Vegetable growers who farm raised beds lack hands for weeding and want to stop spraying. They need a laser weeder, carried on a tractor, that finds the weeds on three beds and kills them without touching the crop. Only the furrows may be driven on. The machine works long days in dust and showers, moves between farms on a trailer, and is reset for each grower's beds by one person.

We expect to sell 40 a year. The maker is a mid-sized farm-machinery builder with ordinary plate, tube, machining, welding and coating shops. It buys castings, forgings, mouldings, rubber, electronics and optics from the trade.

| Subject | Target or limit |
|---|---|
| Beds | three at once, 1829 to 2286 mm apart; tops 1.2 m wide, 150 mm above the furrow floor |
| Work | whole bed top, 20 weeds/m² at 1 km/h |
| Clearance over the beds | 400 mm from the furrow floor |
| Hitch | ISO 730 Category 3: pins 36.6 and 31.75 mm, lower span 965 mm, mast height 685 mm |
| Mass | 3.7 t |
| Size | 7.2 m wide, 2.4 m deep, 4.2 m high on the ground |
| Supply from the tractor's generator | 240 V three-phase, 30 kW, IEC 60309 plug, 125 A |
| Service platform | one person, 1500 N; rails 1.1 m high all round, 500 N at the top |
| Weather | 0 to 40 °C, rain, dust |
| Laser safety | no beam when lifted, opened or stopped |
| Repair | a failed laser replaced in the field within an hour, with a forklift |
| Cost | €300,000 to make, and €40,000 of special tooling in all |

---

## What three beds ask for

Three tops 1.2 m wide at 1 km/h (0.28 m/s) pass 1.0 m²/s, or 20 weeds a second. With 24 lasers each weed gets about 1.2 s for aiming and burning. Twelve would halve that, so I take eight lasers of 240 W for each bed.

The closest beds set the module width: 1829 / 4 gives a pitch of 457 mm, with two lasers in each module. Neighbouring banks then keep 31 mm between their screw heads.

At the mass limit the machine weighs 36 kN. I put at least a quarter on the hitch, which leaves 13.5 kN on each of two wheels. To that I add half as much sideways at the tread.

| Choice | Taken | Rejected, and why |
|---|---|---|
| Aiming | two mirrors per laser | moving carriage: 300 mm in 0.1 s needs 12 g |
| Housing | four modules per bed | bed-wide box: about 340 kg comes off for one failed laser |
| Cooling | one chiller, liquid plates | fans: 1.1 kW at 10 K rise draws 330 m³/h of dusty air through each module |
| Toolbar | rigid | folding wings: 7.2 m doesn't need them |
| Bed setting | hand-wound screws | hydraulic cylinders: costly for a few moves a season |
| Cabinet and chiller | one behind the other on the deck | stacked on the deck: 1.65 + 1.71 + 1.51 = 4.9 m high |

## Reaching a weed from 0.8 m above

The second mirror sits 940 mm above the furrow floor, so 790 mm above the bed. Ten degrees of mirror turn the beam by twenty: 790 × tan 20° = ±287 mm. Within a bank, scanners stand at most 307 mm apart, so their fields overlap.

Mirror, holder and rotor come to about 12 kg·mm². The servo's rated 0.12 N·m gives 10,000 rad/s², and a full 20° swing at 1800°/s takes about 14 ms. Direct drive has no backlash, and stops inside the servo keep unpowered mirrors apart.

All of a scanner's optics but the window stand in milled slots on one base, which two pins locate on the module's floor. The window sits in a cassette under the floor; two screws release it from outside.

## Closed boxes that stay cool

Lasers, drivers, supply and computer share a brazed cold plate in each module. At 8 l/min, 1.1 kW warms the glycol by about 2 K. The pump's relief valve opens at 4 bar; over the 20 mm channel the 3 mm lid then bears 0.4 × 20² / (2 × 3²) = 9 MPa.

Twelve modules give 13.2 kW, and the pump up to 1.1 kW, to a 16 kW evaporator. The fan needs 4.5 N·m × 141 rad/s = 636 W of its 750 W.

Covers are screwed down on standoffs that leave 5 mm for an 8 mm foam gasket. A membrane vent lets each box breathe.

## Moving a bank by spanner

Four modules and their carrier weigh about 460 kg, 4.5 kN, acting about 0.6 m behind the toolbar's axis. The tube's flat faces are 140 mm wide, so that presses with about 19 kN above and below; at a friction of 0.25 the bank needs about 10 kN to slide, and I allow 12 kN. A Tr24 × 5 screw takes about 60 N·m for this, and 91 turns from end to end. Clamp bolts then hold the bank.

At the widest setting the bank hangs 1.72 m outside the tower: 7.8 kN·m, or 23 MPa of bending in the 180 × 180 × 10 toolbar from the bank alone, at 1 g.

## Wheels that share the furrow with the light

The wheels run between the beds, and screws set their track too. A trailing arm on the inboard side leads to a leg under the toolbar, pinned at three heights.

- Leg, 120 × 12 tube: 13.5 kN × 965 mm gives 87 MPa. At the tallest setting the side load adds about 32 MPa of bending (6.75 kN × 720 mm) and 24 MPa of shear.
- Arm, 80 × 150 × 10 tube: 89 MPa at the knee, and 65 MPa more from the side load.
- Spindle, 60 mm at its shoulder: (13.5 × 45 + 6.75 × 340) N·m gives 137 MPa.

Twice these loads stay below the yield of S355. Fatigue isn't shown: it has to be worked out for the knee's welds and the spindle's 1.5 mm shoulder radius before release.

The arm reaches 215 mm inboard of the wheel's middle. The controller must keep every beam 15 mm clear of it, which costs reach on the centre bed.

## Hitch, deck and parking

Tower plates and inner lugs form the lower clevises, boxed together by a cross tube and two spacers. Cabinet and chiller stand on eight rubber mounts, and the centre bank's modules hang below the platform, which keeps the machine short. At the side walk's forward end 520 mm would lie open between chiller and side rail, so a third narrow hoop stands there, 94 mm from the chiller. Two parking jacks are rated 20 kN each; half the weight on them would be 9 kN each.

## Cutting the light, whatever the software asks

Four stop buttons (cab, platform, both toolbar ends) drop two contactors in series. A second relay feeds the laser drivers' interlocks through the key, a height switch at each wheel and the coolant flow switch. In each module that loop passes five cover switches and one switch over each window cassette, for a cassette that is off leaves 56 × 84 mm of the floor open. The switch stands 1 mm from the cassette, where 2.4 mm are assured, and opens when the cassette is gone.

Power cables and hoses for the outer banks follow trays along the toolbar. Hoses arch freely to each outer bank, so they follow its travel.

## Materials and processes at 40 a year

The tooling limit speaks against castings and press dies. Cutting programs, folds and drilling jigs do the work instead.

| Pieces | Material | Process, and what it asks |
|---|---|---|
| Toolbar, legs, arms, deck beams | S355 tube | sawn, drilled, welded; flat butt faces |
| Hitch plates, hangers, clamps | S355 plate | laser-cut; flat outlines |
| Module frames and covers | 5052 aluminium | laser-cut, folded; steel of equal gauge weighs 2.9 times as much |
| Cabinet and chiller casings | DC01, S235 | laser-cut, folded, powder-coated; notched corners |
| Scanner parts, manifolds, cold plates | 6061 aluminium | mostly milled from bar and plate |
| Hubs, spindles | S355 | turned; the hub's bearing seats ground |
| Hitch pins | 42CrMo4 | turned, hardened, zinc-plated |

Lasers, servos, optics, cameras, computers, switchgear, compressor, pump, fan, bearings, wheels and jacks are bought.

## Assembly and service

The frame is welded and painted, then takes wheels, carriers, screws, trays and manifolds. Chiller and cabinet are built aside and lifted on.

Each module hooks into its hanger by two studs and takes four M10 bolts, one plug and two dry-break couplings. A fork passes between its feet.

## Check against the brief

| Target | Verdict |
|---|---|
| Bed spacing, full top | met: at 1829 mm the centre bed is reached over 1.36 m |
| 20 weeds/m² at 1 km/h | to be tested, and so is sparing the crop; the outermost scanners reach only the last 127 mm of a 1.2 m top, which leaves the others about 1.1 s per weed |
| Clearance 400 mm | met: 450 mm under the raised parking feet |
| Hitch | met: pins, span and mast height are as listed |
| Mass 3.7 t | met by estimate as drawn: 3.28 t, which leaves 0.42 t for the gate, screens and ladder below |
| Width, depth, height | met: 6.37 m, 2.15 m, and 3.80 m at the tallest wheel setting |
| 30 kW | to be tested: modules 20.2, chiller motors 7.4, cabinet 1.6, together 29 kW |
| Platform, 1500 N | to be tested; about 90 MPa in the 5 mm rear tread |
| Rails, 500 N | to be tested; the single post bears 200 MPa, its socket needs a proof load |
| Rails 1.1 m all round | missed: rails stand 1.2 m high, but the entrance rope sags to 0.8 m (step 1 below) |
| Weather | to be tested |
| No beam when lifted, opened or stopped | to be tested; the circuit provides for all three, and watches covers and window cassettes |
| Repair within an hour | to be tested |
| Reset by one person | to be tested; each outer bank takes up to 91 turns at about 60 N·m |
| Moves on a trailer | not shown; lashing points and loaded height have to be worked out |
| Cost and tooling | not costed, and both must be priced before release; hand-wound screws, identical modules and mostly die-free metalwork serve them |

Weak spots that stay open (steps 2 and 3 below deal with the baffle and ladder):

- At the narrowest setting the centre bank's outermost scanners stand over the wheel arms and can only aim inward; the weeding rate must be proved there too.
- No baffle surrounds the beams below the modules, so people must keep away.
- The coolant round needs an estimated 2.1 of the pump's 2.5 bar; the flow through each cold plate must be measured.
- The cabinet's mounting plate may resonate near 7 Hz; it must be stiffened and its frequency worked out again.
- The platform has no ladder of its own.

## To do next

None of this is in the model below yet, and all three steps hold up its release.

1. A rigid, self-closing gate 1.1 m high replaces the rope. The cabinet's door, which now swings out through the entrance, must open with the gate shut; how both move on so shallow a platform has to be worked out.
2. Screens close in the beams down to the 400 mm clearance, and a person detector in the interlock loop guards the gap below; its range has to be worked out. So has the way past the tyres, which are 680 mm high and at the narrowest setting stand partly under the centre bank.
3. A folding ladder with handholds serves the entrance; folded, it must keep the 400 mm clearance and the 2.4 m depth, and let the centre modules out.

design.py (build123d, millimetres) builds the pieces and their assembly, and ends with product, the parts list, where each made piece names the folder of its shop programs. Its other words: bodies: what moves as one, the first standing still; joins: how the copies of a body hold; joints: a tree, each at 0 in the pose drawn; stops: copies that meet at the end of a range; couples: gears, screws, belts and cables; rolls: how it runs on the floor; cables: drawn only; order: each copy with the way it comes from, and how far; show: about six seconds of the product at work; stands: false if it is held, hung or bolted down; mounted: what a wall, door or bench holds; along: threaded on before the wire is fixed; part_of: the larger machine; carries: the load of its use; yearly: how many are made in a year; spec: the ratings, loads, sizes and flows of such a product; drives: what moves each axis; tools: tool points with their payload. Part 1 of 8:

FILE: design.py
"""Laser weeder with twelve modules, carried on a Category 3 hitch. x right, y forward, z up from the furrow floor."""

import math
from functools import cache

from build123d import *


# Every laser-cut metal blank is brushed on both faces before it is folded or coated. Its cut edges are drawn square
BRUSHED_R = 0.3

# Banks and modules
ROW_SPACING, ROW_LEAST, ROW_MOST = 2032, 1829, 2286
MODULE_PITCH, MODULE_LIFT = 457, 700
MODULE_W, MODULE_L, MODULE_H = 422, 1290, 700
SLOTS = [k * MODULE_PITCH for k in (-1.5, -0.5, 0.5, 1.5)]
SKIN_T, SKIN_R, SEAM_Z, PANEL_LIP = 2, 2, 196, 22
SKIN_START, SKIN_PLAY, LID_LIP, LID_NOSE = 4, 0.5, 42, 20
FRAME_T, FRAME_R, FRAME_FLANGE, REAR_FLANGE, FRAME_RELIEF = 5, 7, 38, 30, 1
# Every cover is screwed down on clinch standoffs, which set its gasket's squeeze: 3 of 8, and 2.2 where it bows most between two screws
CLINCH_POST_L, CLINCH_POST_D = 10, {5: 7.1, 6: 8.7}
GASKET_T, GASKET_W, GASKET_R, GASKET_INSET, GASKET_GAP = 8, 10, 12, 12, CLINCH_POST_L - FRAME_T
PANEL_X, LID_Z = MODULE_W / 2 - SKIN_T - SKIN_PLAY, MODULE_H - SKIN_T - SKIN_PLAY  # the outer faces of side panel and lid
FRAME_X, FRAME_Y, FRAME_TOP = PANEL_X - SKIN_T - GASKET_GAP, SKIN_T + GASKET_GAP, LID_Z - SKIN_T - GASKET_GAP
INNER_X = FRAME_X - FRAME_T
FRAME_WINDOWS, FRAME_WINDOW = (-435, -175, 175, 435), (200, 380)
FRAME_WINDOW_Z, REAR_WINDOW, REAR_WINDOW_Z = 440, (310, 360), 430
FRONT_T, FLOOR_T, FLOOR_Z = 15, 8, 200
FOOT_W, FOOT_H, FOOT_R, FOOT_HOLE_Z = 75, 85, 20, 26
VENT_W, VENT_H, VENT_PITCH, VENT_COUNT, VENT_Z = 9, 50, 22, 8, 133
VENT_Y = (205, 515, 775, 1085)
LOW_SCREW_Z, TOP_SCREW_Z, END_SCREW_Y = 215, 668, (46, 1244)
LID_SCREW_X, LID_SCREW_Y, TIE_Y, HANDLE_Y = 183, 1235, 55, (150, 920)
LIP_SCREWS = [(y, TOP_SCREW_Z) for y in (150, 370, 645, 920, 1140)]
SIDE_SCREWS = [*[(y, LOW_SCREW_Z) for y in (165, 365, 645, 925, 1125)], *LIP_SCREWS, *[(y, z) for y in END_SCREW_Y for z in (330, 540)]]
PANEL_SCREWS = [*[(k * LID_SCREW_X, z) for k in (-1, 0, 1) for z in (LOW_SCREW_Z, TOP_SCREW_Z)], (-LID_SCREW_X, 450), (LID_SCREW_X, 450)]
SKIRT_SCREW_Y, SKIRT_Z, SKIRT_HOLES = (60, 1230), 167, [(u, z) for u in (-14, 14) for z in (110, 165)]  # fixing points on the skirt
HANDLE_L, HANDLE_TOP, HANDLE_W, HANDLE_H, HANDLE_T, HANDLE_R = 396, 340, 80, 65, 3, 4
TIE_L, TIE_W, TIE_H = 1780, 60, 36
STATUS_LAMP, REAR_SKIRT_SCREW = (150, SKIRT_Z), (-150, SKIRT_Z)
MOUNT_HOLES = [(x, z) for x in (-160, 160) for z in (235, 555)]
HOOK_STUDS, STUD_D, STUD_THREAD, STUD_L = [(-125, 582), (125, 582)], 16, 12, 12  # shoulder screws ISO 7379
COVER_SWITCH_D, COVER_SWITCH_L, SIDE_SWITCH_Z, REAR_SWITCH_Z = 8, 28, 615, 635
# A cover switch is screwed out to this gap and locked; the cover's bow adds 0.4 at most, and 2.4 is assured on aluminium
SWITCH_GAP = 1
SWITCH_THREAD = CLINCH_POST_L - SWITCH_GAP
MODULE_EARTH = (-85, 600)
PLUG_AT, COUPLINGS = (-40, 650), [(75, 660), (120, 660)]

# Inside a module
BULKHEAD_Y, BULKHEAD_H, BULKHEAD_T, BULKHEAD_R, BULKHEAD_FLANGE = (690, 1240), 180, 6, 8, 45
COLD_W, COLD_L, COLD_T, COLD_LID_T, COLD_Y = 320, 600, 20, 3, 940
COLD_Z = FLOOR_Z + BULKHEAD_H + COLD_LID_T
COLD_TOP = COLD_Z + COLD_T
COLD_SCREW_X, COLD_SCREW_BACK = 143, 25
COLD_SCREWS = [(x, y - COLD_SCREW_BACK - COLD_Y) for x in (-COLD_SCREW_X, COLD_SCREW_X) for y in BULKHEAD_Y]
CHANNEL = [(110, 255), (110, -245), (-110, -245), (-110, 220), (-37, 220), (-37, -195), (37, -195), (37, 255)]
CHANNEL_W, CHANNEL_DEEP, CHANNEL_R = 20, 6, 30
COLD_PORTS = [CHANNEL[-1], CHANNEL[0]]
G14, G14_PITCH, G14_CORE = 13.16, 1.337, 11.8  # pipe thread G1/4, ISO 228
DIODE_SIZE, DIODE_AT = (38.5, 101, 16), [(-35, -205), (35, -205)]
DIODE_HOLES = [*[(-22.5, y) for y in (-5.5, 16.5, 38.5)], *[(22.5, y) for y in (5.5, 27.5)]]
DRIVER_SIZE, DRIVER_AT, DRIVER_HOLES = (70, 100, 35), [(-112, -170), (112, -170)], [(-20, -58), (20, 58)]
SUPPLY_SIZE, SUPPLY_AT = (140, 300, 60), [(-82, 70)]
SUPPLY_HOLES = [(x, y) for x in (-55, 55) for y in (-158, 158)]
COMPUTER_SIZE, COMPUTER_AT = (150, 260, 80), [(78, 70)]
COMPUTER_HOLES = [(x, y) for x in (-60, 60) for y in (-138, 138)]
FUSE_SIZE, FUSE_AT, FUSE_HOLES = (44, 80, 22), (-60, 268), [(0, -48), (0, 48)]
EAR_T, TERMINAL_H = 3, 12
BOARD_T, CONTROL_SIZE, CONTROL_Y, STANDOFF_H = 1.6, (160, 100), 100, 10
CONTROL_HOLES = [(x, y) for x in (-74, 74) for y in (-44, 44)]
CONTROL_PORTS = {"supply": (-56, -40), "computer": (-32, -40), "laser 1": (-9, -40), "laser 2": (14, -40), "lights": (37, -40), "lamp": (58, -40),
                 "servo 1": (-51, 40), "servo 2": (-17, 40), "servo 3": (17, 40), "servo 4": (51, 40)}
SINK_L, SINK_W, SINK_H, SINK_BASE, SINK_RIB, SINK_FIN, SINK_FINS = 260, 70, 40, 6, 12, 3, (15.5, 24.5, 33.5)
LED_SIZE, LED_COUNT, LED_PITCH, LED_SCREW_X, LED_PORT_X = (250, 40), 5, 34, 95, -112
LENS_SIZE, LENS_R, LENS_POCKET, LENS_POCKET_R = (250, 40, 10), 4, (172, 32, 4), 6
LEAD_POCKET = (18, 28)  # round a light's soldered lead
STROBE_SIZE, STROBE_AT, STROBE_HOLES = (80, 130, 45), (-122, 120), [(-30, -73), (30, 73)]
LIGHT_GLAND, LIGHT_GLAND_D = (-175, 262), 20
BREATHER_AT, BREATHER_D, BREATHER_THREAD = (150, 1170), 32, 10  # under the floor
CAMERA_Y, CAMERA_SIDE, CAMERA_Z, CAMERA_SIGHT, CAMERA_PANE = 930, 44, 53, 45, 60
CAMERA_BRACKET = (60, 45, 115)  # width, foot, height
CAMERA_BRACKET_T, CAMERA_BRACKET_R, CAMERA_FOOT_HOLES, CAMERA_HOLES = 4, 5, [(-18, 30), (18, 30)], [(-12, 68), (12, 98)]

# Scanner, about the point where its beam leaves downward
SCANNER_AT = [(-75, 360), (75, 360)]
BASE_X, BASE_Y, BASE_T, BASE_R = (-93, 52), (-60, 145), 14, 8
SEAT_Z, SEAT_PLAY, SEAT_R = 12, 0.06, 4  # slots that align the optics on the base
BASE_DOWELS, DOWEL_D, DOWEL_L, DOWEL_OUT, DOWEL_PLAY = [(-83, 5), (42, 130)], 5, 20, 7, 0.05
DIAMOND_D, DIAMOND_LAND, DIAMOND_W = 4.98, 1.2, 4  # the second dowel's relieved head
BASE_SCREWS = [(-83, -30), (-83, 105), (42, 105)]
EXIT, EXIT_R, PANE, PANE_T, PANE_R, FLOOR_EXIT = (50, 76), 8, (70, 102), 3, 7, (56, 84)
CASSETTE, CASSETTE_T, CASSETTE_R, CASSETTE_EXIT, CASSETTE_SCREWS = (92, 150), 6, 12, (60, 92), [(0, -66), (0, 66)]
CORD_PATH, CORD_R, CORD_T, GROOVE_W, GROOVE_DEEP = (79, 111), 12, 2, 3, 1.6  # the cassette's seal
# A switch in the floor, set in sealant, watches each cassette. It stands 1 proud, in one of two pockets: the cassette fits either way round
WINDOW_SWITCH, SWITCH_POCKET = (34, -68), (COVER_SWITCH_D + 2, SWITCH_THREAD - FLOOR_T + SWITCH_GAP)
BEAM_Z, BEAM_D, MIRROR_GAP, MIRROR_D, MIRROR_T, MIRROR_SWING, MIRROR_STOP = 40, 12, 45, 50, 5, 10, 12
ANGLE_LEG, ANGLE_T, ANGLE_X, ANGLE_SCREWS = 80, 10, (-72, 52), (-60, 42)
SERVO_REACH = SEAT_Z + ANGLE_LEG - BEAM_Z  # from a mirror's centre to its servo's face
SERVO_SIZE, SERVO_OFFSET, SERVO_PILOT, SERVO_HOLES = (44, 58, 62), 7, 25, [(-15.5, -15.5), (15.5, 15.5)]
SHAFT_D, SHAFT_L, SHAFT_FLAT = 6, 20, 2.5
# At full tilt the beam's edge passes the hub 27 from the mirror's centre
HOLDER_D, HOLDER_HUB, HOLDER_FLOOR, HOLDER_TIP, HOLDER_SET = 22, (29, 41), 31.5, -12, 36  # along the axis from the mirror's centre
COMBINER_Y, COLLIMATOR_Y, TARGET_X = 70, 125, 5
DUMP_X, DUMP_DEEP, DUMP_STEP, TRAP_D, TRAP_DEEP, TRAP_CONE_D, TRAP_ANGLE = -82, 28, 8, 18, 10, 16, 60
FILTER_D, FILTER_T, FILTER_PLAY, LENS_REACH = 12.5, 2, 0.1, 20  # in the mouth of the target camera's lens
POST_SIZE, POST_SCREW, BARREL_D = (40, 12, 44), 13, 16
COMBINER_FRAME, COMBINER_SCREW, COMBINER_BORE, COMBINER_D, COMBINER_T = (56, 10, 52), 20, 28, 36, 2
COUNTERBORE_DEEP = 6

# Toolbar, bank carriers, trays
BAR, BAR_WALL, BAR_L, BAR_Y, BAR_Z, BAR_CAP, BAR_CAP_T = 180, 10, 5840, 1510, 1090, 194, 10
BAR_TOP, BAR_BOTTOM, BAR_REAR, BAR_FRONT = BAR_Z + BAR / 2, BAR_Z - BAR / 2, BAR_Y - BAR / 2, BAR_Y + BAR / 2
HANGER_W, HANGER_H, HANGER_T, HANGER_Z, HANGER_SLOT, HANGER_SLOT_PITCH = 400, 410, 10, 1095, (56, 270), 100
CARRIER_W, CARRIER_WALL, CARRIER_L = 80, 6, 1560
CLAMP_W, CLAMP_T, CLAMP_REAR, CLAMP_FRONT = 180, 25, 205, 125
CLAMP_BOLTS = [(x, y) for x in (-55, 55) for y in (-98.5, 98.5)]
CENTRE_CLAMP_X = 700
TRAY_X, TRAY_Y, TRAY_W, TRAY_H, TRAY_T, TRAY_R, TRAY_Z = (720, 2870), 1590, 200, 34, 4, 5, 1300
TRAY_WINDOW, TRAY_WINDOW_Y, TRAY_PITCH, TRAY_WINDOWS = (62, 90), -20, 145, 13
STAND_T, STAND_R, STAND_FLANGE, STAND_FOOT, STAND_SCREW = 8, 10, 52, 136, 36
INNER_STOP, OUTER_STOP = ROW_LEAST - MODULE_PITCH - CLAMP_W / 2, ROW_MOST + MODULE_PITCH + CLAMP_W / 2
TRACK_STOP = (ROW_LEAST - CLAMP_W) / 2
STANDS = [(TRACK_STOP, -1), (INNER_STOP, -1), (2120, 1), (OUTER_STOP, 1)]  # the face's place, and the way that the flange points
TRAY_SCREW_Y = (-55, 55)
MANIFOLD_SIZE, MANIFOLD_SCREW = (180, 45, 120), 70
MANIFOLD_X, MANIFOLD_Y, GALLERY_Z, GALLERY_D = (-1955, -250, 1955), 1656, (48, 94), 24.5
MANIFOLD_PORTS = (-57, -19, 19, 57)
SHELF_SIZE = (200, 85, 8)
SCREW_D, SCREW_LEAD, SCREW_HOLE, SCREW_END, SCREW_PLAY, THRUST_D, THRUST_T = 24, 5, 25, 16, 0.5, 44, 5  # lead screws Tr24 x 5
# A screw and the welded faces that it turns between stray by 2.3 at worst: its end play is set at assembly, by 0.7 to 5.3 of shims on its shoulder
SHIM_BORE, SHIM_T = 17, 3  # shim rings DIN 988
SCREW_NUT, SCREW_LUG, SCREW_Y = (50, 48), (90, 85, 20), 25
SCREW_Z = CLAMP_T + SCREW_NUT[0] / 2  # over the toolbar

# Hitch: ISO 730 Category 3
LOWER_PIN_D, TOP_PIN_D, LOWER_SPAN, MAST_HEIGHT, LOWER_GAP, TOP_GAP = 36.6, 31.75, 965, 685, 65, 52
PIN_Y, LOWER_PIN_Z, PIN_PLAY, PIN_HEAD, PIN_HEAD_D, PIN_TAIL, LINCH_HOLE = 1900, 700, 0.6, 12, 48, 32, 12
TOP_PIN_Z = LOWER_PIN_Z + MAST_HEIGHT
LUG_T, TOWER_T, WEB_T = 20, 15, 10
TOWER_X = LOWER_SPAN / 2 + LOWER_GAP
LOWER_GRIP, TOP_GRIP = TOWER_T + LOWER_GAP + LUG_T, TOP_GAP + 2 * LUG_T
WEB_Z, WEB_WINDOW, WEB_WINDOW_Z = 1100, (300, 150), 1390
HOSE_WAY, HOSE_WAY_AT = (150, 150), (1700, 1375)
BUFFERS, BUFFER_D = [(1835, 1940), (1835, 2080)], 50
INLET_AT, INLET_TILT, INLET_BOX, INLET_LEGS, INLET_T, INLET_R = (2010, 1380), 25, 180, (170, 320), 6, 7
INLET_BORE, INLET_SCREWS = 100, [(x, y) for x in (-62, 62) for y in (-62, 62)]
# The terminal box behind the inlet; places on its outer side go back from the inlet's face, and up
INLET_COVER, INLET_COVER_T, INLET_COVER_SCREWS = (300, 176), 4, [(u, v) for u in (26, 304) for v in (-78, 78)]
INLET_DEPTH, INLET_WINDOW, INLET_WINDOW_U, INLET_GASKET_T, INLET_BOND = 210, (140, 104), 110, 6, (125, -40)
HOOD_T, HOOD_R, HOOD_H, DRAIN_D = 3, 4, 176, 3
CONDUIT_D, CORD_D, CONDUIT_SEAT, CONDUIT_THREAD, INLET_TERMINALS = 44, 30, 50, 14, 70
FORK_AT, FORK_OUT, FORK_T, FORK_POST, FORK_ROOT = (1350, 1750), 42, 6, 26, 70  # the conduit's stay on the tower
HITCH_TIE, HITCH_TIE_WALL, HITCH_TIE_AT = 100, 6, (1775, 825)
PARK_X, PARK_TUBE, PARK_WALL, PARK_L, PARK_FOOT, PARK_LIFT = 350, 80, 5, 880, (160, 160, 10), 450  # parking jacks
PARK_STROKE = 650  # 100 past the tyres at the tallest setting
STOP_BOX, STOP_SCREWS, STOP_EAR, STOP_GLAND, END_STOP_X = (60, 48, 44), [(-20, 31), (20, -31)], 5, (-42, 24), 2875
PENDANT, PENDANT_X, MAGNET, MAGNET_AT, MAGNET_STUD = (200, 72, 62), 170, (43, 6), [(-60, 0), (60, 0)], 6

# Deck, platform and rails
BEAM_W, BEAM_H, DECK_Z = 50, 100, 1622
BEAM_WALL, WALK_CROSS_Y, CROSS_Y = 6, (595, 700, 1010), (595, 1605)
BEAM_MID = DECK_Z - BEAM_H / 2
DECK_X = TOWER_X - BEAM_W / 2
WALK_X, REAR_Y, FRONT_Y, WALK_END_Y = 1015, 185, 1900, 1325
DECK_T, DECK_PLATE_X, DECK_PLATE_Y = 8, 540, (622, 1918)
# Cabinet and chiller float on eight mounts, 0.8 kN/mm each and about 17 Hz. A bolt clamps only its sleeve, which rubber keeps off the deck
PAD_D, PAD_T, PAD_NECK, REBOUND_D, REBOUND_T, REBOUND_SQUEEZE = 70, 20, 26, 45, 15, 1.5
PAD_SLEEVE_D, PAD_FLANGE_T, PAD_SLEEVE_L = 16, 4, PAD_T + DECK_T + REBOUND_T
DECK_WINDOWS = [(860, 700, 300), (1330, 700, 360), (1740, 760, 200)]  # middle, width, length
CABINET_FEET = [(x, y) for x in (-470, 470) for y in (700, 1030)]
CHILLER_FEET = [(x, y) for x in (-420, 420) for y in (1135, 1830)]
TREAD_T, TREAD_HOLE, TREAD_PITCH, TREAD_ROW, TREAD_END = 5, 28, 56, 35, 70
REAR_TREAD, SIDE_TREAD = ((-545, 1038), (163, 617)), ((550, 1038), (622, 1348))
WALK_BOLT_X = 640
REAR_TREAD_BOLTS = [*[(x, y) for x in (-DECK_X, WALK_X) for y in (260, 540)], (WALK_BOLT_X, WALK_CROSS_Y[0])]
SIDE_TREAD_BOLTS = [(WALK_X, 733), (WALK_X, 1237), *[(WALK_BOLT_X, y) for y in (*WALK_CROSS_Y[1:], WALK_END_Y)]]
FRAME_EARTH = (-270, 670)
STOP_BUTTON_X, EMISSION_LAMP_X = -320, 20
RAIL_D, RAIL_R, RAIL_FOOT, RAIL_TOP = 32, 110, 1510, 2830
RAIL_WALL, POST_WALL = 4, 8  # for 500 N at the top
RUNG_D, RUNG_WALL, RUNG_Z = 25, 2, (1895, 2205, 2515)
SOCKET_D, SOCKET_WALL, LOCK_PIN_D, LOCK_HOLE = 40, 3.5, 8, 8.5
SOCKET_SCREW_Z, SOCKET_SCREW_L, SOCKET_BUSH, DOOR_HOLDER_Z, DOOR_HOLDER_L = (20, 80), 16, (14, 10), 2400, 40
RAIL_Y, RAIL_X = REAR_Y - (BEAM_W + SOCKET_D) / 2, WALK_X + (BEAM_W + SOCKET_D) / 2
POST_X, REAR_HOOP, SIDE_HOOP = -440, (630, 990), (215, 1275)
ROPE_Z, ROPE_SAG, ROPE_EYE, ROPE_EYE_T = (2690, 2140), 250, (36, 30), 6
COUPLER_Z, COUPLER_W, COUPLER_T, COUPLER_GAP, COUPLER_WRAP = (2640, 2040), 36, 3, 14, 50

# Gauge wheels; u runs outward from the tyre's middle
TYRE_D, TYRE_W, TYRE_LUG, TYRE_LUGS, RIM_D, WHEEL_Y = 680, 215, 22, 18, 381, 540
WHEEL_X, WHEEL_Z = ROW_SPACING / 2, TYRE_D / 2
SLEEVE, SLEEVE_WALL, LEG, LEG_WALL, SLEEVE_Z, LEG_L = 150, 10, 120, 12, 620, 535
# The leg has 10 of room in the sleeve, 6.5 at the worst that EN 10219 allows, and is screwed against its rear and right walls
LEG_SHIFT = (SLEEVE - LEG) / 2 - SLEEVE_WALL
KNEE_PLATE, KNEE_PLATE_T = [(-200, 70), (-200, -410), (-150, -410), (70, -75), (70, 70)], 10  # about the leg's axis
HEIGHT_SWITCH_AT, HEIGHT_SWITCH_D, HEIGHT_SWITCH_L = (-85, -125), 18, 60
PINCH_D, PINCH_L, PINCH_Z, PINCH_ASIDE = 16, 40, (650, 830), 26
HEIGHT_PIN_Z, HEIGHT_HOLES = (690, 790), (690, 740, 790, 840, 890)  # three heights, 50 apart
HEIGHT_PIN_D, HEIGHT_PIN_L, FLAG_W, FLAG_T, FLAG_Z = 16, SLEEVE + 16, 40, 8, sum(HEIGHT_PIN_Z) / 2
JACK_Y, JACK_Z, JACK_L, JACK_LUG = 1390, (590, 860), 450, (70, 75, 20)
ARM_W, ARM_WALL, ARM_U, ARM_END, KNEE_U, CAP_T = 80, 10, -175, 240, (-215, 75), 5
ARM_FACE = ARM_U + ARM_W / 2
# With half that load sideways at the tread as well, the spindle bears 137 MPa at its shoulder and 122 at the arm
SPINDLE_SHANK, SPINDLE_COLLAR, SEAL_D, SHOULDER_R, BEARING_U = 70, 80, 72, 1.5, 45
BEARING_BORE, BEARING_D, BEARING_T, CUP_T, RACE_R = 60, 95, 23, 17.5, (40, 44.5)  # bearing 32012
SPINDLE_THREAD, SPINDLE_END, SPINDLE_WASHER_T, SPINDLE_PLAY = 42, 68, 4, 1
HUB_D, HUB_U, HUB_BORE, HUB_FLANGE_D, HUB_FLANGE_U = 117, (-60, 78), 86, 184, (5, 20)
WHEEL_PCD, WHEEL_BOLTS, RIM_DISC_T = 152.4, 6, 5  # the implement wheel's six bolts on 6 inches
SEAT_PRESS, BUSH_D, BUSH_WALL, BUSH_PLAY = 0.07, 20, 4, 0.2  # the bearing seats are ground
HUB_CAP_T, HUB_CAP_PCD, HUB_CAP_THREAD = 4, 106, 10
ENCODER_SCREWS = [(83, -14), (83, 14)]  # forward and up from the spindle
SCRAPER_Y, SCRAPER_T, SCRAPER_R, SCRAPER_Z, SCRAPER_BOLTS = (80, 290), 10, 12, (250, 440), [(265, 315), (265, 365)]
BLADE_T, BLADE_R = 4, 5

# Power cabinet, about the middle of its floor's edge on the door side
CAB_W, CAB_D, CAB_H, CAB_Y, CAB_T, CAB_R, CAB_LIP, CAB_END_T, CAB_END_R = 1050, 425, 1710, 650, 2, 2, 32, 4, 4
CAB_Z = DECK_Z + DECK_T + PAD_T
DOOR_H, DOOR_DEPTH, DOOR_GAP, HINGE_D, HINGE_H, HINGE_Z = 1696, 22, 3, 16, 60, (200, 855, 1450)
DOOR_FACE = -DOOR_GAP - DOOR_DEPTH
HINGE_PIN_D, HINGE_BORE = 7.7, 8
LIFT_STOP, LIFT_STOP_Y, LIFT_STOP_GAP, LIFT_STOP_SCREWS = (50, 24, 15), 23, 2, [(-15, 0), (3, 0)]
FLOOR_BAR = (90, 396, 12)
DOOR_FRAME, DOOR_TUBE, DOOR_TUBE_WALL, SEAL_W, SEAL_T = (CAB_W - 16, CAB_H - 28), DOOR_DEPTH - CAB_T, 1.5, 10, 4.8
DOOR_RAIL_L = DOOR_FRAME[0] - 2 * DOOR_TUBE
HINGE_AT, LATCH_AT, LATCH_BORE = (-CAB_W / 2 - HINGE_D / 2 - 1, -4), (455, 850), 22
EDGE_LATCH = 75  # from the cabinet's top and bottom to the two small latches
LATCHES = [LATCH_AT, (0, CAB_H - EDGE_LATCH), (0, EDGE_LATCH)]
EYE_AT, EYE_STRAP = (488, 225), (60, 380, 6)
CONDUIT_AT, CONDUIT_BORE, OUTLET_AT, OUTLET_BORE, AUX_AT = (250, 1340), 63, (135, 800), 70, (295, 800)
OUTLET_SCREWS, AUX_SCREWS = [(x, y) for x in (-58, 58) for y in (-78, 78)], [(-26, 0), (26, 0)]
CONNECTORS = [*[(y, 340) for y in (70, 170, 270)], *[(y, 185) for y in (120, 220, 320)]]
# Panel cut-out and screws of a size 16B bulkhead housing, EN 175301-801
CONNECTOR_CUTOUT, CONNECTOR_SCREWS, CONNECTOR_GLANDS = (35, 82), [(x, y) for x in (-16, 16) for y in (-51.5, 51.5)], (35, 68)
CLIP_Y, CLIP_Z, CLIP_REACH, CLIP_W, CLIP_T, CLIP_HOLE = 370, (520, 830), 185, 70, 5, 46
BOOTS, BOOT_L = {"left wheel": (-1, 340, 368), "left height": (-1, 340, 435)}, 70
COOLER_SIZE, COOLER_AT, COOLER_PORTS, COOLER_PORT = (280, 490, 265), (150, 1395), (-110, 110), (180, 120)
COOLER_SCREWS = [(x, y) for x in (-95, 95) for y in (-220, 220)]
DISH_SIZE, DISH_TILT, DISH_AT, DISH_ARM, DISH_ARM_T, DISH_ARM_R = (594, 383, 24), 10, (230, 1672), (440, 280, 150), 3, 4
DISH_SCREWS, DISH_PLATE, DISH_PLATE_DROP = [(x, y) for x in (190, 400) for y in (-80, 80)], (340, 190, 5), 75
DISH_PLATE_SCREWS = [(x, y) for x in (-156, 156) for y in (-70, 70)]
MAST_Y, MAST_SOCKET_Z, MAST_L, ANTENNA_ARM, ANTENNA_ARM_T = 345, 1560, 480, 125, 5
ANTENNAS = [(3640, 0), (3480, 115)]  # height of the arm, and its bearing from +x
MAST_CLAMP = (48, 28)
WALL_GLANDS = {"dish": (-1, 130, 1470), "gnss": (1, 312, 1440), "cellular": (1, 380, 1440)}
FLOOR_GLANDS = {"stop": (-150, 150), "lamp": (-90, 150), "right wheel": (210, 150), "right height": (270, 150),
                "left stop": (-210, 250), "right stop": (210, 250), "cab": (150, 250)}
SIGNAL_D, GLAND_HOLE = 7, 16.5  # every signal lead that leaves a casing, and the hole for its M16 gland
GROMMET_HOLE, CABINET_EARTH, DOOR_EARTH = 16, (-330, 250), (-455, 250)
PANEL_SIZE, PANEL_T, PANEL_BOSS, PANEL_BOSS_Z = (900, 1500), 3, (40, 20), (135, 615, 1095, 1575)
PANEL_BOSSES = [(x, z) for x in (-420, 420) for z in PANEL_BOSS_Z]
LINK_BOLTS = [(x, z) for x, z in PANEL_BOSSES if z == PANEL_BOSS_Z[-1]]
PANEL_Y = CAB_D - CAB_T - PANEL_BOSS[1] - PANEL_T
MAIN_AT, CONTACTOR_AT, SWITCHGEAR_HOLES = [(-200, 1340)], [(-20, 1340), (160, 1340)], [(-25, -88), (25, 88)]
DIN_Z, DIN_L, DIN_H, DIN_SCREW_X = (1020, 720, 420), 760, 7.5, 360  # top-hat rail 35 x 7.5, IEC 60715
RELAY_X, LASER_RELAY_X, AUX_FUSE_X, AUX_SUPPLY_X, SWITCH_X, MAIN_COMPUTER_X, ROUTER_X, DISH_SUPPLY_X = -320, -270, -220, -138, -8, 117, 227, 316
BREAKER_X, POLE_PITCH = [-245 + 70 * k for k in range(8)], 18  # control, chiller, then six for the modules

# Chiller, about the middle of its underside
CHILL_W, CHILL_D, CHILL_H, CHILL_Y, CHILL_T, CHILL_R, CHILL_LIP, CHILL_ROOF_T = 1040, 840, 1510, 1505, 2, 2, 38, 4
PAN_T, PAN_R, PAN_H, PAN_PLAY = 8, 12, 70, 0.5
PAN_SCREWS, PAN_SCREW_Z = (-300, 0, 300), 45
CHILLER_EARTH = (-90, 330)
# The welded casing and each screwed sheet have an earth stud: its x or y and z, and where its lead is screwed to the base
CHILL_BONDS = {"Chiller front": ((-450, 150), (-370, 370)), "Chiller wall": ((330, 150), (-370, 270)),
               "Chiller panel": ((350, 150), (350, 350)), "Service hatch": ((-300, 200), (-290, 310))}
FRONT_BOND, WALL_BOND, PANEL_BOND, HATCH_BOND = (stud for stud, _ in CHILL_BONDS.values())
WALL_SCREWS, ROOF_RIM_H = [(348, 562), (348, 584)], 25
LINK, LINK_T, LINK_R, LINK_SLOT = (70, 45, 90), 4, 5, 17  # two channels tie the narrow cabinet to the chiller's roof
CHILL_PANEL_SCREWS = [(y, z) for y in (-398, 398) for z in (260, 755, 1410)]
HATCH, HATCH_LAP, HATCH_Z = (760, 1140), 30, 700
FILLER_AT, FILLER_D, FILLER_H = (330, -340), 50, 30
GRILLES = [(1090, 660), (500, 330)]  # middle and height
GRILLE_W, GRILLE_LAP, GRILLE_T, GRILLE_SLOT, GRILLE_PITCH = 520, 25, 1.5, (110, 16), (125, 24)
CHILL_EYES = [(x, y) for x in (-470, 470) for y in (-350, 350)]
RING_D, RING_H, RING_T, FAN_SCREW_DROP, FAN_ARMS, FAN_BLADES = 660, 150, 3, 22, 4, 5
GUARD_R, GUARD_PITCH, GUARD_ROD, ARM_SPREAD = 81, 34, 4, 20
# Fine wires between the guard's rings leave slots of 6.5, 44 from the blades: ISO 13857 asks 20 behind such a slot
GUARD_WIRE, GUARD_WIRES = 2, 3
UNIONS, UNION_L, UNION_THREAD, VALVE_TAILS = [(-175, 290), (55, 215), (-170, 680)], 90, 22, (110, 160)  # return, supply, bleed
GAUGES = {"Sight glass": ((240, 390), 300), "Low sight glass": ((140, 200), 150)}  # middle and length
GRIP_AT, GRIP_SIZE, CHILL_GROMMET = (230, 1130), (100, 26), (-90, 960)
GRIP_R, PULL_RIM = 10, 5
PULL_DEEP, PULL_T, PULL_PLAY, PULL_BARB = 22, 1.5, 0.2, (16, 0.4, 3)  # a barb's length, catch and ramp
CHILL_INLET, CHILL_SIGNAL, FAN_GROMMET = (-340, 150), (-270, 150), (0, 372)
COMPRESSOR_AT, PUMP_AT, TANK_AT, EXCHANGER_AT, CONDENSER_AT, STARTER_AT = (130, -220), (-200, 165), (-210, -190), (140, 135), (430, 0), (130, 290)
COMPRESSOR_FEET = [(x, y) for x in (-110, 110) for y in (-110, 110)]
# The compressor stands on four soft mounts of the deck's kind
MOUNT_D, MOUNT_T, MOUNT_NECK, MOUNT_CAP_D, MOUNT_CAP_T, MOUNT_SQUEEZE, MOUNT_SLEEVE_D, MOUNT_FLANGE_T = 40, 25, 19, 30, 8, 1, 12, 3
PUMP_FEET = [(x, y) for x in (-50, 50) for y in (-90, 90)]
TANK_FEET = [(x, y) for x in (-180, 180) for y in (-100, 100)]
EXCHANGER_FEET, STARTER_FEET = [(0, -72), (0, 72)], [(-145, 0), (145, 0)]
CONDENSER_FEET = [(-75, y) for y in (-280, 0, 280)]
CONDENSER_STAYS, BYPASS_AT, BYPASS_FEET = [(0, -250), (0, 250)], (170, -10), [(-45, 0), (45, 0)]
TANK_PLAN, TANK_SPIGOT, SENSOR_X, SENSOR_H = (320, 340), (70, -60), 32, 60  # 50 l stand 460 deep, within the sight glass
UNIT_FOOT_T, PUMP_R, EXCHANGER_PLAN, EXCHANGER_PORT_Y, PORT_Z = 6, 65, (130, 110), 30, (50, 440)
MOUNT_SLEEVE_L = MOUNT_T + UNIT_FOOT_T + MOUNT_CAP_T

# Fittings: how far each stands out
TAIL_L, MAIN_TAIL_L, COUPLING_L, PLUG_L, CONDUIT_GLAND_L = 34, 46, 60, 78, 100
G34, G34_PITCH, G1, G114, G1_PITCH = 26.44, 1.814, 33.25, 41.91, 2.309  # pipe threads G3/4, G1 and G1 1/4, ISO 228

# Hoses go by their bore, which is also the size of their tails. 96 l/min run at 1.4 m/s to the pump and 2 m/s through the chiller; the fullest
# main has 64 l/min at 2.2 m/s. The round to the farthest module loses 2.1 of the pump's 2.5 bar
BLEED_BORE, BRANCH_BORE, MAIN_BORE, TRUNK_BORE, SUCTION_BORE = 6, 10, 25, 32, 38
HOSE_D = {BLEED_BORE: 10, BRANCH_BORE: 16, MAIN_BORE: 34, TRUNK_BORE: 42, SUCTION_BORE: 48}
TAIL_BORE = {BLEED_BORE: 4, BRANCH_BORE: 7, MAIN_BORE: 20, TRUNK_BORE: 26, SUCTION_BORE: 32}
SPIGOT_L = {BLEED_BORE: 20, TRUNK_BORE: 45, SUCTION_BORE: 45}
UNION_SIZES = [(G114, G1, TRUNK_BORE), (G114, G1, TRUNK_BORE), (G1, G34, BLEED_BORE)]  # thread in the wall, the valve's thread, tail

# Fasteners
PITCH = {3: 0.5, 4: 0.7, 5: 0.8, 6: 1, 8: 1.25, 10: 1.5, 12: 1.75, 16: 2, 20: 2.5}
CLEAR = {3: 3.4, 4: 4.5, 5: 5.5, 6: 6.6, 8: 9, 10: 11, 12: 13.5, 16: 17.5, 20: 22}
CLINCH = {4: (5.4, 7.9, 2), 5: (6.4, 8.7, 2), 6: (8.7, 11, 4)}  # a self-clinching nut's shank, body and height
NYLON_COLLAR = {6: (9.4, 7), 8: (12.2, 9.2), 16: (22.6, 19.6)}  # a self-locking nut's collar, and its whole height
BOND_STUD_D, BOND_STUD_L, BOND_WASHER = 6, 16, (6.4, 14, 1.5)  # clinch studs for earth leads, and their toothed washers
COUNTERBORE, FINE, EDGE = {4: 8, 5: 10}, 1.5, 0.5  # fine threads' pitch, and the chamfer of turned ends
CAP_HEAD = {3: 5.5, 4: 7, 5: 8.5, 6: 10, 8: 13}
BUTTON_HEAD = {5: (9.5, 2.75), 6: (10.5, 3.3), 8: (14, 4.4)}
HEXAGON = {6: (10, 4, 5.2), 8: (13, 5.3, 6.8), 10: (16, 6.4, 8.4), 12: (18, 7.5, 10.8), 16: (24, 10, 14.8), 20: (30, 12.5, 18)}  # flats, head, nut

RIGHT, LEFT, FORE, AFT, UP, DOWN = (1, 0, 0), (-1, 0, 0), (0, 1, 0), (0, -1, 0), (0, 0, 1), (0, 0, -1)
SIDES = (-1, 1)
STANDING, HANGING = (Align.CENTER, Align.CENTER, Align.MIN), (Align.CENTER, Align.CENTER, Align.MAX)
CUT = Mode.SUBTRACT


# ---------------------------------------------------------------- Sketches and features

def aim(at, way, across=None):
    """A place whose z axis points along way."""
    return Plane(at, x_dir=across, z_dir=way).location


def outline(corners):
    """A polygon; a third number rounds that corner."""
    with BuildSketch() as sketch:
        Polygon(*[c[:2] for c in corners], align=None)
        for u, v, *radius in corners:
            if radius:
                fillet(sketch.vertices().sort_by_distance((u, v, 0))[0], radius[0])
    return sketch.sketch


def folded(corners, t, r):
    """The section of a sheet of thickness t that lies left of the line through corners, bent to inside radius r."""
    points = [Vector(*c) for c in corners]
    lefts = [Vector(0, 0, 1).cross(b - a).normalized() for a, b in zip(points, points[1:])]
    near, far = [], []
    for k, p in enumerate(points):
        before, after = lefts[max(k - 1, 0)], lefts[min(k, len(lefts) - 1)]
        q = p + (before + after) * (t / (1 + before.dot(after)))
        turn = before.cross(after).Z
        radii = ([r + t], [r]) if turn > 0 else ([r], [r + t]) if turn < 0 else ([], [])
        near.append((p.X, p.Y, *radii[0]))
        far.append((q.X, q.Y, *radii[1]))
    return outline(near + far[::-1])


def channel(w, h, t, r):
    """A folded U, open toward +y, with the middle of its back at the origin."""
    return folded([(-w / 2, h), (-w / 2, 0), (w / 2, 0), (w / 2, h)], t, r)


def box_section(w, h, wall):
    with BuildSketch() as sketch:
        RectangleRounded(w, h, 2 * wall)
        RectangleRounded(w - 2 * wall, h - 2 * wall, wall, mode=CUT)
    return sketch.sketch


def tube_section(d, wall):
    with BuildSketch() as sketch:
        Circle(d / 2)
        Circle(d / 2 - wall, mode=CUT)
    return sketch.sketch


def rounded(w, h, r, spots=((0, 0),)):
    with BuildSketch() as sketch:
        RectangleRounded(w, h, r)
    return Sketch([Pos(*spot) * sketch.face() for spot in spots])


def hexagon(flats):
    with BuildSketch() as sketch:
        RegularPolygon(flats / 2, 6, major_radius=False)
    return sketch.sketch


def turned(corners):
    """The half section (radius, z) of a round piece, ready to revolve about z."""
    return Plane.XZ * outline(corners)


def holes(plane, spots, d, depth):
    """Holes down from plane."""
    with Locations(plane), Locations(*spots):
        Cylinder(d / 2, depth, align=HANGING, mode=CUT)


def tapped(plane, spots, d, depth):
    """Blind threads, drilled three pitches deeper."""
    holes(plane, spots, d, depth)
    holes(plane, spots, d - PITCH[d], depth + 3 * PITCH[d])


def block(xs, ys, zs, mode=Mode.ADD):
    with Locations((xs[0], ys[0], zs[0])):
        Box(xs[1] - xs[0], ys[1] - ys[0], zs[1] - zs[0], align=Align.MIN, mode=mode)


def rod(start, way, d, length, mode=Mode.ADD):
    with Locations(aim(start, way)):
        Cylinder(d / 2, length, align=STANDING, mode=mode)


def about(size):
    return -size / 2, size / 2


def shifted(spots, offsets):
    return [(x + u, y + v) for x, y in spots for u, v in offsets]


def polar(r, angle):
    return r * math.cos(math.radians(angle)), r * math.sin(math.radians(angle))


# ---------------------------------------------------------------- Module: chassis and skin

def vents(middles):
    return rounded(VENT_W, VENT_H, 3, [(u + (k - (VENT_COUNT - 1) / 2) * VENT_PITCH, VENT_Z) for u in middles for k in range(VENT_COUNT)])


def arch(span):
    """What is cut away between two feet."""
    return rounded(span - 2 * FOOT_W, 2 * FOOT_H, FOOT_R)


END_HALF = FRAME_X - FRAME_FLANGE - FRAME_RELIEF  # what rises between the side frames' flanges


def end_outline():
    """The chassis' section between its side frames. The slits beside their flanges are welded shut and dressed flush, and drawn open."""
    under = FRAME_TOP - FRAME_T
    half = [(INNER_X, 0), (INNER_X, under, FRAME_R), (END_HALF, under), (END_HALF, FRAME_TOP)]
    return outline(half + [(-u, *rest) for u, *rest in half[::-1]])


def both_ends(ys):
    """Places along a side frame, which serves left and right."""
    return sorted({s * (y - MODULE_L / 2) for y in ys for s in SIDES})


@cache
def make_side_frame():
    length = MODULE_L - 2 * FRAME_Y
    with BuildPart() as frame:
        extrude(Plane.XZ * folded([(0, 0), (0, FRAME_TOP), (-FRAME_FLANGE, FRAME_TOP)], FRAME_T, FRAME_R), length / 2, both=True)
        extrude(Plane.YZ * arch(length), -FRAME_T, mode=CUT)
        extrude(Plane.YZ * vents(both_ends(VENT_Y)), -FRAME_T, mode=CUT)
        extrude(Plane.YZ * rounded(*FRAME_WINDOW, 40, [(y, FRAME_WINDOW_Z) for y in FRAME_WINDOWS]), -FRAME_T, mode=CUT)
        holes(Plane.YZ, sorted({(u, z) for y, z in SIDE_SCREWS for u in both_ends([y])}), CLINCH_POST_D[5], FRAME_T)
        for d, ys in [(5, (TIE_Y, LID_SCREW_Y)), (6, HANDLE_Y)]:
            holes(Plane.XY.offset(FRAME_TOP), [(LID_SCREW_X - FRAME_X, u) for u in both_ends(ys)], CLINCH_POST_D[d], FRAME_T)
        holes(Plane.XY.offset(FRAME_TOP), [(LID_SCREW_X - FRAME_X, 0)], COVER_SWITCH_D, FRAME_T)
        holes(Plane.YZ, [(0, SIDE_SWITCH_Z)], COVER_SWITCH_D, FRAME_T)
        holes(Plane.YZ, [(u, SKIRT_Z) for u in both_ends(SKIRT_SCREW_Y)], 5, FRAME_T)
        holes(Plane.YZ, SKIRT_HOLES, CLEAR[5], FRAME_T)
        holes(Plane.YZ, [(s * (length - FOOT_W) / 2, FOOT_HOLE_Z) for s in SIDES], CLEAR[6], FRAME_T)
    return frame.part


@cache
def make_rear_frame():
    """Its top flange seats the lid's gasket. A fork lifts the module through its arch and the front plate's."""
    root = FRAME_TOP - 2 * FRAME_R - FRAME_T
    with BuildPart() as frame:
        with BuildSketch(Plane.XZ):
            add(end_outline())
            add(arch(2 * FRAME_X), mode=CUT)
            add(vents([0]), mode=CUT)
            add(rounded(*REAR_WINDOW, 40, [(0, REAR_WINDOW_Z)]), mode=CUT)
        extrude(amount=-FRAME_T)
        block(about(2 * (END_HALF + FRAME_T)), (0, FRAME_T), (root, FRAME_TOP), CUT)
        extrude(Plane.YZ * folded([(REAR_FLANGE, FRAME_TOP), (0, FRAME_TOP), (0, root)], FRAME_T, FRAME_R), END_HALF, both=True)
        holes(Plane.XZ, PANEL_SCREWS, CLINCH_POST_D[5], FRAME_T)
        holes(Plane.XZ, [REAR_SKIRT_SCREW], 5, FRAME_T)
        holes(Plane.XZ, [STATUS_LAMP], 12, FRAME_T)
        holes(Plane.XZ, [(0, REAR_SWITCH_Z)], COVER_SWITCH_D, FRAME_T)
        holes(Plane.XZ, [(s * (FRAME_X - FOOT_W / 2), FOOT_HOLE_Z) for s in SIDES], CLEAR[6], FRAME_T)
    return frame.part


@cache
def make_front_plate():
    with BuildPart() as plate:
        with BuildSketch(Plane.XZ):
            add(end_outline())
            add(arch(2 * FRAME_X), mode=CUT)
        extrude(amount=-FRONT_T)
        holes(Plane.XZ, MOUNT_HOLES, 10, FRONT_T)
        holes(Plane.XZ, HOOK_STUDS, STUD_THREAD, FRONT_T)
        holes(Plane.XZ, COUPLINGS, 16, FRONT_T)
        holes(Plane.XZ, [PLUG_AT], 25, FRONT_T)
        holes(Plane.XZ, [MODULE_EARTH], 5, FRONT_T)
    return plate.part

LED_SCREWS = [(s * LED_SCREW_X, y) for y in VENT_Y for s in SIDES]
STROBE_SCREWS = shifted([STROBE_AT], STROBE_HOLES)
CAMERA_FEET = shifted([(0, CAMERA_Y + CAMERA_SIDE / 2)], CAMERA_FOOT_HOLES)
FLOOR_DOWELS = shifted(SCANNER_AT, BASE_DOWELS)
LID_SCREWS, HANDLE_SCREWS, LID_RESTS = ([(s * LID_SCREW_X, y) for s in SIDES for y in ys]
                                        for ys in ((TIE_Y, LID_SCREW_Y), HANDLE_Y, [MODULE_L - y for y in HANDLE_Y]))


@cache
def make_floor():
    with BuildPart() as floor:
        block(about(2 * INNER_X), (FRAME_Y + FRAME_T, MODULE_L - FRONT_T), (-FLOOR_T, 0))
        extrude(rounded(*FLOOR_EXIT, EXIT_R, SCANNER_AT), -FLOOR_T, mode=CUT)
        holes(Plane.XY, [(0, CAMERA_Y)], CAMERA_SIGHT, FLOOR_T)
        holes(Plane.XY, [LIGHT_GLAND], LIGHT_GLAND_D, FLOOR_T)
        holes(Plane.XY, [BREATHER_AT], BREATHER_D, FLOOR_T)
        holes(Plane.XY, shifted(SCANNER_AT, BASE_SCREWS), 6, FLOOR_T)
        holes(Plane.XY, CAMERA_FEET, 5, FLOOR_T)
        holes(Plane.XY, LED_SCREWS + STROBE_SCREWS + shifted(SCANNER_AT, CASSETTE_SCREWS), 4, FLOOR_T)
        holes(Plane.XY, FLOOR_DOWELS, DOWEL_D + DOWEL_PLAY, FLOOR_T)
        holes(Plane.XY, shifted(SCANNER_AT, [WINDOW_SWITCH]), COVER_SWITCH_D, FLOOR_T)
        holes(Plane.XY, shifted([(0, CONTROL_Y)], CONTROL_HOLES), 3, FLOOR_T)
    return floor.part


@cache
def make_bulkhead():
    with BuildPart() as bulkhead:
        section = folded([(0, 0), (0, BULKHEAD_H), (-BULKHEAD_FLANGE, BULKHEAD_H)], BULKHEAD_T, BULKHEAD_R)
        extrude(Plane.YZ * section, COLD_W / 2, both=True)
        extrude(Plane.XZ * rounded(200, 100, 25, [(0, BULKHEAD_H / 2 - 10)]), BULKHEAD_T, mode=CUT)
        holes(Plane.XY.offset(BULKHEAD_H), [(s * COLD_SCREW_X, -COLD_SCREW_BACK) for s in SIDES], 6, BULKHEAD_T)
    return bulkhead.part


@cache
def make_lid():
    """Its lips lie on the side panels, under their top screws; its nose laps the front plate, and the rear panel laps its end."""
    x, nose, bend = PANEL_X + SKIN_T, MODULE_L + SKIN_PLAY + SKIN_T, SKIN_T + SKIN_R
    with BuildPart() as lid:
        section = folded([(x, LID_Z - LID_LIP), (x, LID_Z), (-x, LID_Z), (-x, LID_Z - LID_LIP)], SKIN_T, SKIN_R)
        extrude(Plane.XZ.offset(bend - nose) * section, nose - bend - PANEL_LIP - 2 * SKIN_PLAY)
        extrude(Plane.YZ * folded([(nose, LID_Z - LID_NOSE), (nose, LID_Z), (SKIN_START, LID_Z)], SKIN_T, SKIN_R), x - bend, both=True)
        holes(Plane.XY.offset(LID_Z), LID_SCREWS, CLEAR[5], SKIN_T)
        holes(Plane.XY.offset(LID_Z), HANDLE_SCREWS, CLEAR[6], SKIN_T)
        holes(Plane.YZ.offset(x), LIP_SCREWS, CLEAR[5], 2 * x)
    return lid.part


@cache
def make_side_panel():
    """Flat, so it serves left and right."""
    with BuildPart() as panel:
        block(about(SKIN_T), (SKIN_START, MODULE_L), (SEAM_Z, FRAME_TOP - SKIN_R))
        holes(Plane.YZ.offset(SKIN_T / 2), SIDE_SCREWS, CLEAR[5], SKIN_T)
    return panel.part


@cache
def make_rear_panel():
    bend = SKIN_T + SKIN_R
    with BuildPart() as panel:
        extrude(Plane.XY.offset(SEAM_Z) * channel(MODULE_W, PANEL_LIP, SKIN_T, SKIN_R), MODULE_H - bend - SEAM_Z)
        top_lip = folded([(PANEL_LIP, MODULE_H), (0, MODULE_H), (0, SEAM_Z)], SKIN_T, SKIN_R)
        extrude(Plane.YZ * top_lip, MODULE_W / 2 - bend, both=True)
        holes(Plane.XZ, PANEL_SCREWS, CLEAR[5], SKIN_T)
    return panel.part


GASKET_X, GASKET_Z = about(2 * (LID_SCREW_X - GASKET_INSET)), (LOW_SCREW_Z + GASKET_INSET, TOP_SCREW_Z - GASKET_INSET)
# Each gasket's middle line, which runs inside its cover's screws, and its free thickness
GASKETS = {"Side gasket": (about(END_SCREW_Y[1] - END_SCREW_Y[0] - 2 * GASKET_INSET), GASKET_Z, GASKET_T),
           "Rear gasket": (GASKET_X, GASKET_Z, GASKET_T),
           "Lid gasket": (GASKET_X, (FRAME_Y + REAR_FLANGE - GASKET_W / 2, MODULE_L - FRONT_T + GASKET_W / 2), GASKET_T),
           "Inlet gasket": (*[about(size + 2 * GASKET_W) for size in INLET_WINDOW], INLET_GASKET_T)}


def gasket_edges(name):
    """The corners of a gasket's outline and of its window."""
    (left, right), (low, high), _ = GASKETS[name]
    return [[(x, y, GASKET_R + u) for x, y in [(left - u, low - u), (right + u, low - u), (right + u, high + u), (left - u, high + u)]]
            for u in about(GASKET_W)[::-1]]


def gasket(name):
    """A frame of soft closed-cell EPDM sponge at its free thickness: ASTM D1056 2A0, under 14 kPa when squeezed by a quarter."""
    outer, window = gasket_edges(name)
    with BuildPart() as frame:
        with BuildSketch():
            add(outline(outer))
            add(outline(window), mode=CUT)
        extrude(amount=GASKETS[name][2])
    return frame.part


@cache
def make_side_gasket():
    return gasket("Side gasket")


@cache
def make_rear_gasket():
    return gasket("Rear gasket")


@cache
def make_lid_gasket():
    return gasket("Lid gasket")


@cache
def make_handle():
    """Its screws go into steel threads in the chassis: four eye bolts DIN 580 M6, 75 kg each, take their place to hoist the module."""
    shoulder = HANDLE_T + HANDLE_R + 3
    side = [(HANDLE_L / 2, 0), (HANDLE_L / 2, shoulder), (HANDLE_TOP / 2, HANDLE_H, 8)]
    with BuildPart() as handle:
        extrude(Plane.YZ * channel(HANDLE_W, HANDLE_H, HANDLE_T, HANDLE_R), HANDLE_L / 2, both=True)
        extrude(Plane.XZ * outline(side + [(-u, *rest) for u, *rest in side[::-1]]), HANDLE_W, both=True, mode=Mode.INTERSECT)
        holes(Plane.XY.offset(HANDLE_T), [(s * LID_SCREW_X, 0) for s in SIDES], CLEAR[6], HANDLE_T)
    return handle.part


@cache
def make_handle_strap():
    x, top, low = HANDLE_TOP / 2 - 6, HANDLE_H - 5, HANDLE_T + HANDLE_R + 1
    with BuildPart() as strap:
        section = folded([(x + 8, low), (x, top), (-x, top), (-x - 8, low)], HANDLE_T, HANDLE_R)
        extrude(Plane.XZ * section, HANDLE_W / 2 - HANDLE_T, both=True)
    return strap.part


@cache
def make_tie_channel():
    with BuildPart() as tie:
        extrude(Plane.YZ * channel(TIE_W, TIE_H, HANDLE_T, HANDLE_R), TIE_L / 2, both=True)
        holes(Plane.XY.offset(HANDLE_T), [(x + s * LID_SCREW_X, 0) for x in SLOTS for s in SIDES], CLEAR[6], HANDLE_T)
    return tie.part


# ---------------------------------------------------------------- Module: cold plate, lights, electronics

DIODE_SCREWS = shifted(DIODE_AT, DIODE_HOLES)
FUSE_PLACE = Pos(*FUSE_AT) * Rot(0, 0, 90)
UNIT_SCREWS = (shifted(DRIVER_AT, DRIVER_HOLES) + shifted(SUPPLY_AT, SUPPLY_HOLES) + shifted(COMPUTER_AT, COMPUTER_HOLES)
               + shifted([FUSE_AT], [(y, x) for x, y in FUSE_HOLES]))
DIODE_THREAD, UNIT_THREAD = 7, 8


@cache
def make_cold_plate():
    top = Plane.XY.offset(COLD_T)
    with BuildPart() as plate:
        Box(COLD_W, COLD_L, COLD_T, align=STANDING)
        with BuildSketch():
            with BuildLine():
                FilletPolyline(*CHANNEL, radius=CHANNEL_R)
                offset(amount=CHANNEL_W / 2)
            make_face()
        extrude(amount=CHANNEL_DEEP, mode=CUT)
        holes(top, COLD_PORTS, G14, COLD_T)
        holes(top, COLD_SCREWS, CLEAR[6], COLD_T)
        tapped(top, DIODE_SCREWS, 3, DIODE_THREAD)
        tapped(top, UNIT_SCREWS, 4, UNIT_THREAD)
    return plate.part


@cache
def make_cold_plate_lid():
    with BuildPart() as lid:
        Box(COLD_W, COLD_L, COLD_LID_T, align=HANGING)
        holes(Plane.XY, COLD_SCREWS, CLEAR[6], COLD_LID_T)
    return lid.part


def sink_corners():
    """The light bar's finned section, fins upward."""
    half = [(SINK_RIB / 2, SINK_H), (SINK_RIB / 2, SINK_BASE)]
    for y in SINK_FINS:
        half += [(y - SINK_FIN / 2, SINK_BASE), (y - SINK_FIN / 2, SINK_H), (y + SINK_FIN / 2, SINK_H), (y + SINK_FIN / 2, SINK_BASE)]
    half[-1] = (SINK_W / 2, 0)
    return [(-u, v) for u, v in half[::-1]] + half


@cache
def make_light_sink():
    with BuildPart() as sink:
        extrude(Plane.YZ * outline(sink_corners()), SINK_L / 2, both=True)
        holes(Plane.XY.offset(SINK_H), [(s * LED_SCREW_X, 0) for s in SIDES], CLEAR[4], SINK_H)
    return sink.part


@cache
def make_light_board():
    with BuildPart() as board:
        Box(*LED_SIZE, BOARD_T, align=STANDING)
        holes(Plane.XY.offset(BOARD_T), [(s * LED_SCREW_X, 0) for s in SIDES], 4.3, BOARD_T)
    return board.part


@cache
def make_light_cover():
    """Bonded to its board all round; the lead is potted in its hole."""
    with BuildPart() as cover:
        extrude(rounded(*LENS_SIZE[:2], LENS_R), LENS_SIZE[2])
        extrude(rounded(*LENS_POCKET[:2], LENS_POCKET_R), LENS_POCKET[2], mode=CUT)
        extrude(rounded(*LEAD_POCKET, LENS_POCKET_R, [(LED_PORT_X, 0)]), LENS_POCKET[2], mode=CUT)
        holes(Plane.XY.offset(LENS_SIZE[2]), [(x, 0) for x in (LED_PORT_X, -LED_SCREW_X, LED_SCREW_X)], CLEAR[4], LENS_SIZE[2])
    return cover.part


@cache
def make_control_board():
    with BuildPart() as board:
        Box(*CONTROL_SIZE, BOARD_T, align=STANDING)
        holes(Plane.XY.offset(BOARD_T), CONTROL_HOLES, 3.2, BOARD_T)
    return board.part


@cache
def make_camera_bracket():
    w, foot, h = CAMERA_BRACKET
    with BuildPart() as bracket:
        extrude(Plane.YZ * folded([(0, h), (0, 0), (foot, 0)], CAMERA_BRACKET_T, CAMERA_BRACKET_R), w / 2, both=True)
        holes(Plane.XY.offset(CAMERA_BRACKET_T), CAMERA_FOOT_HOLES, CLEAR[5], CAMERA_BRACKET_T)
        holes(Plane.XZ, CAMERA_HOLES, CLEAR[4], CAMERA_BRACKET_T)
    return bracket.part
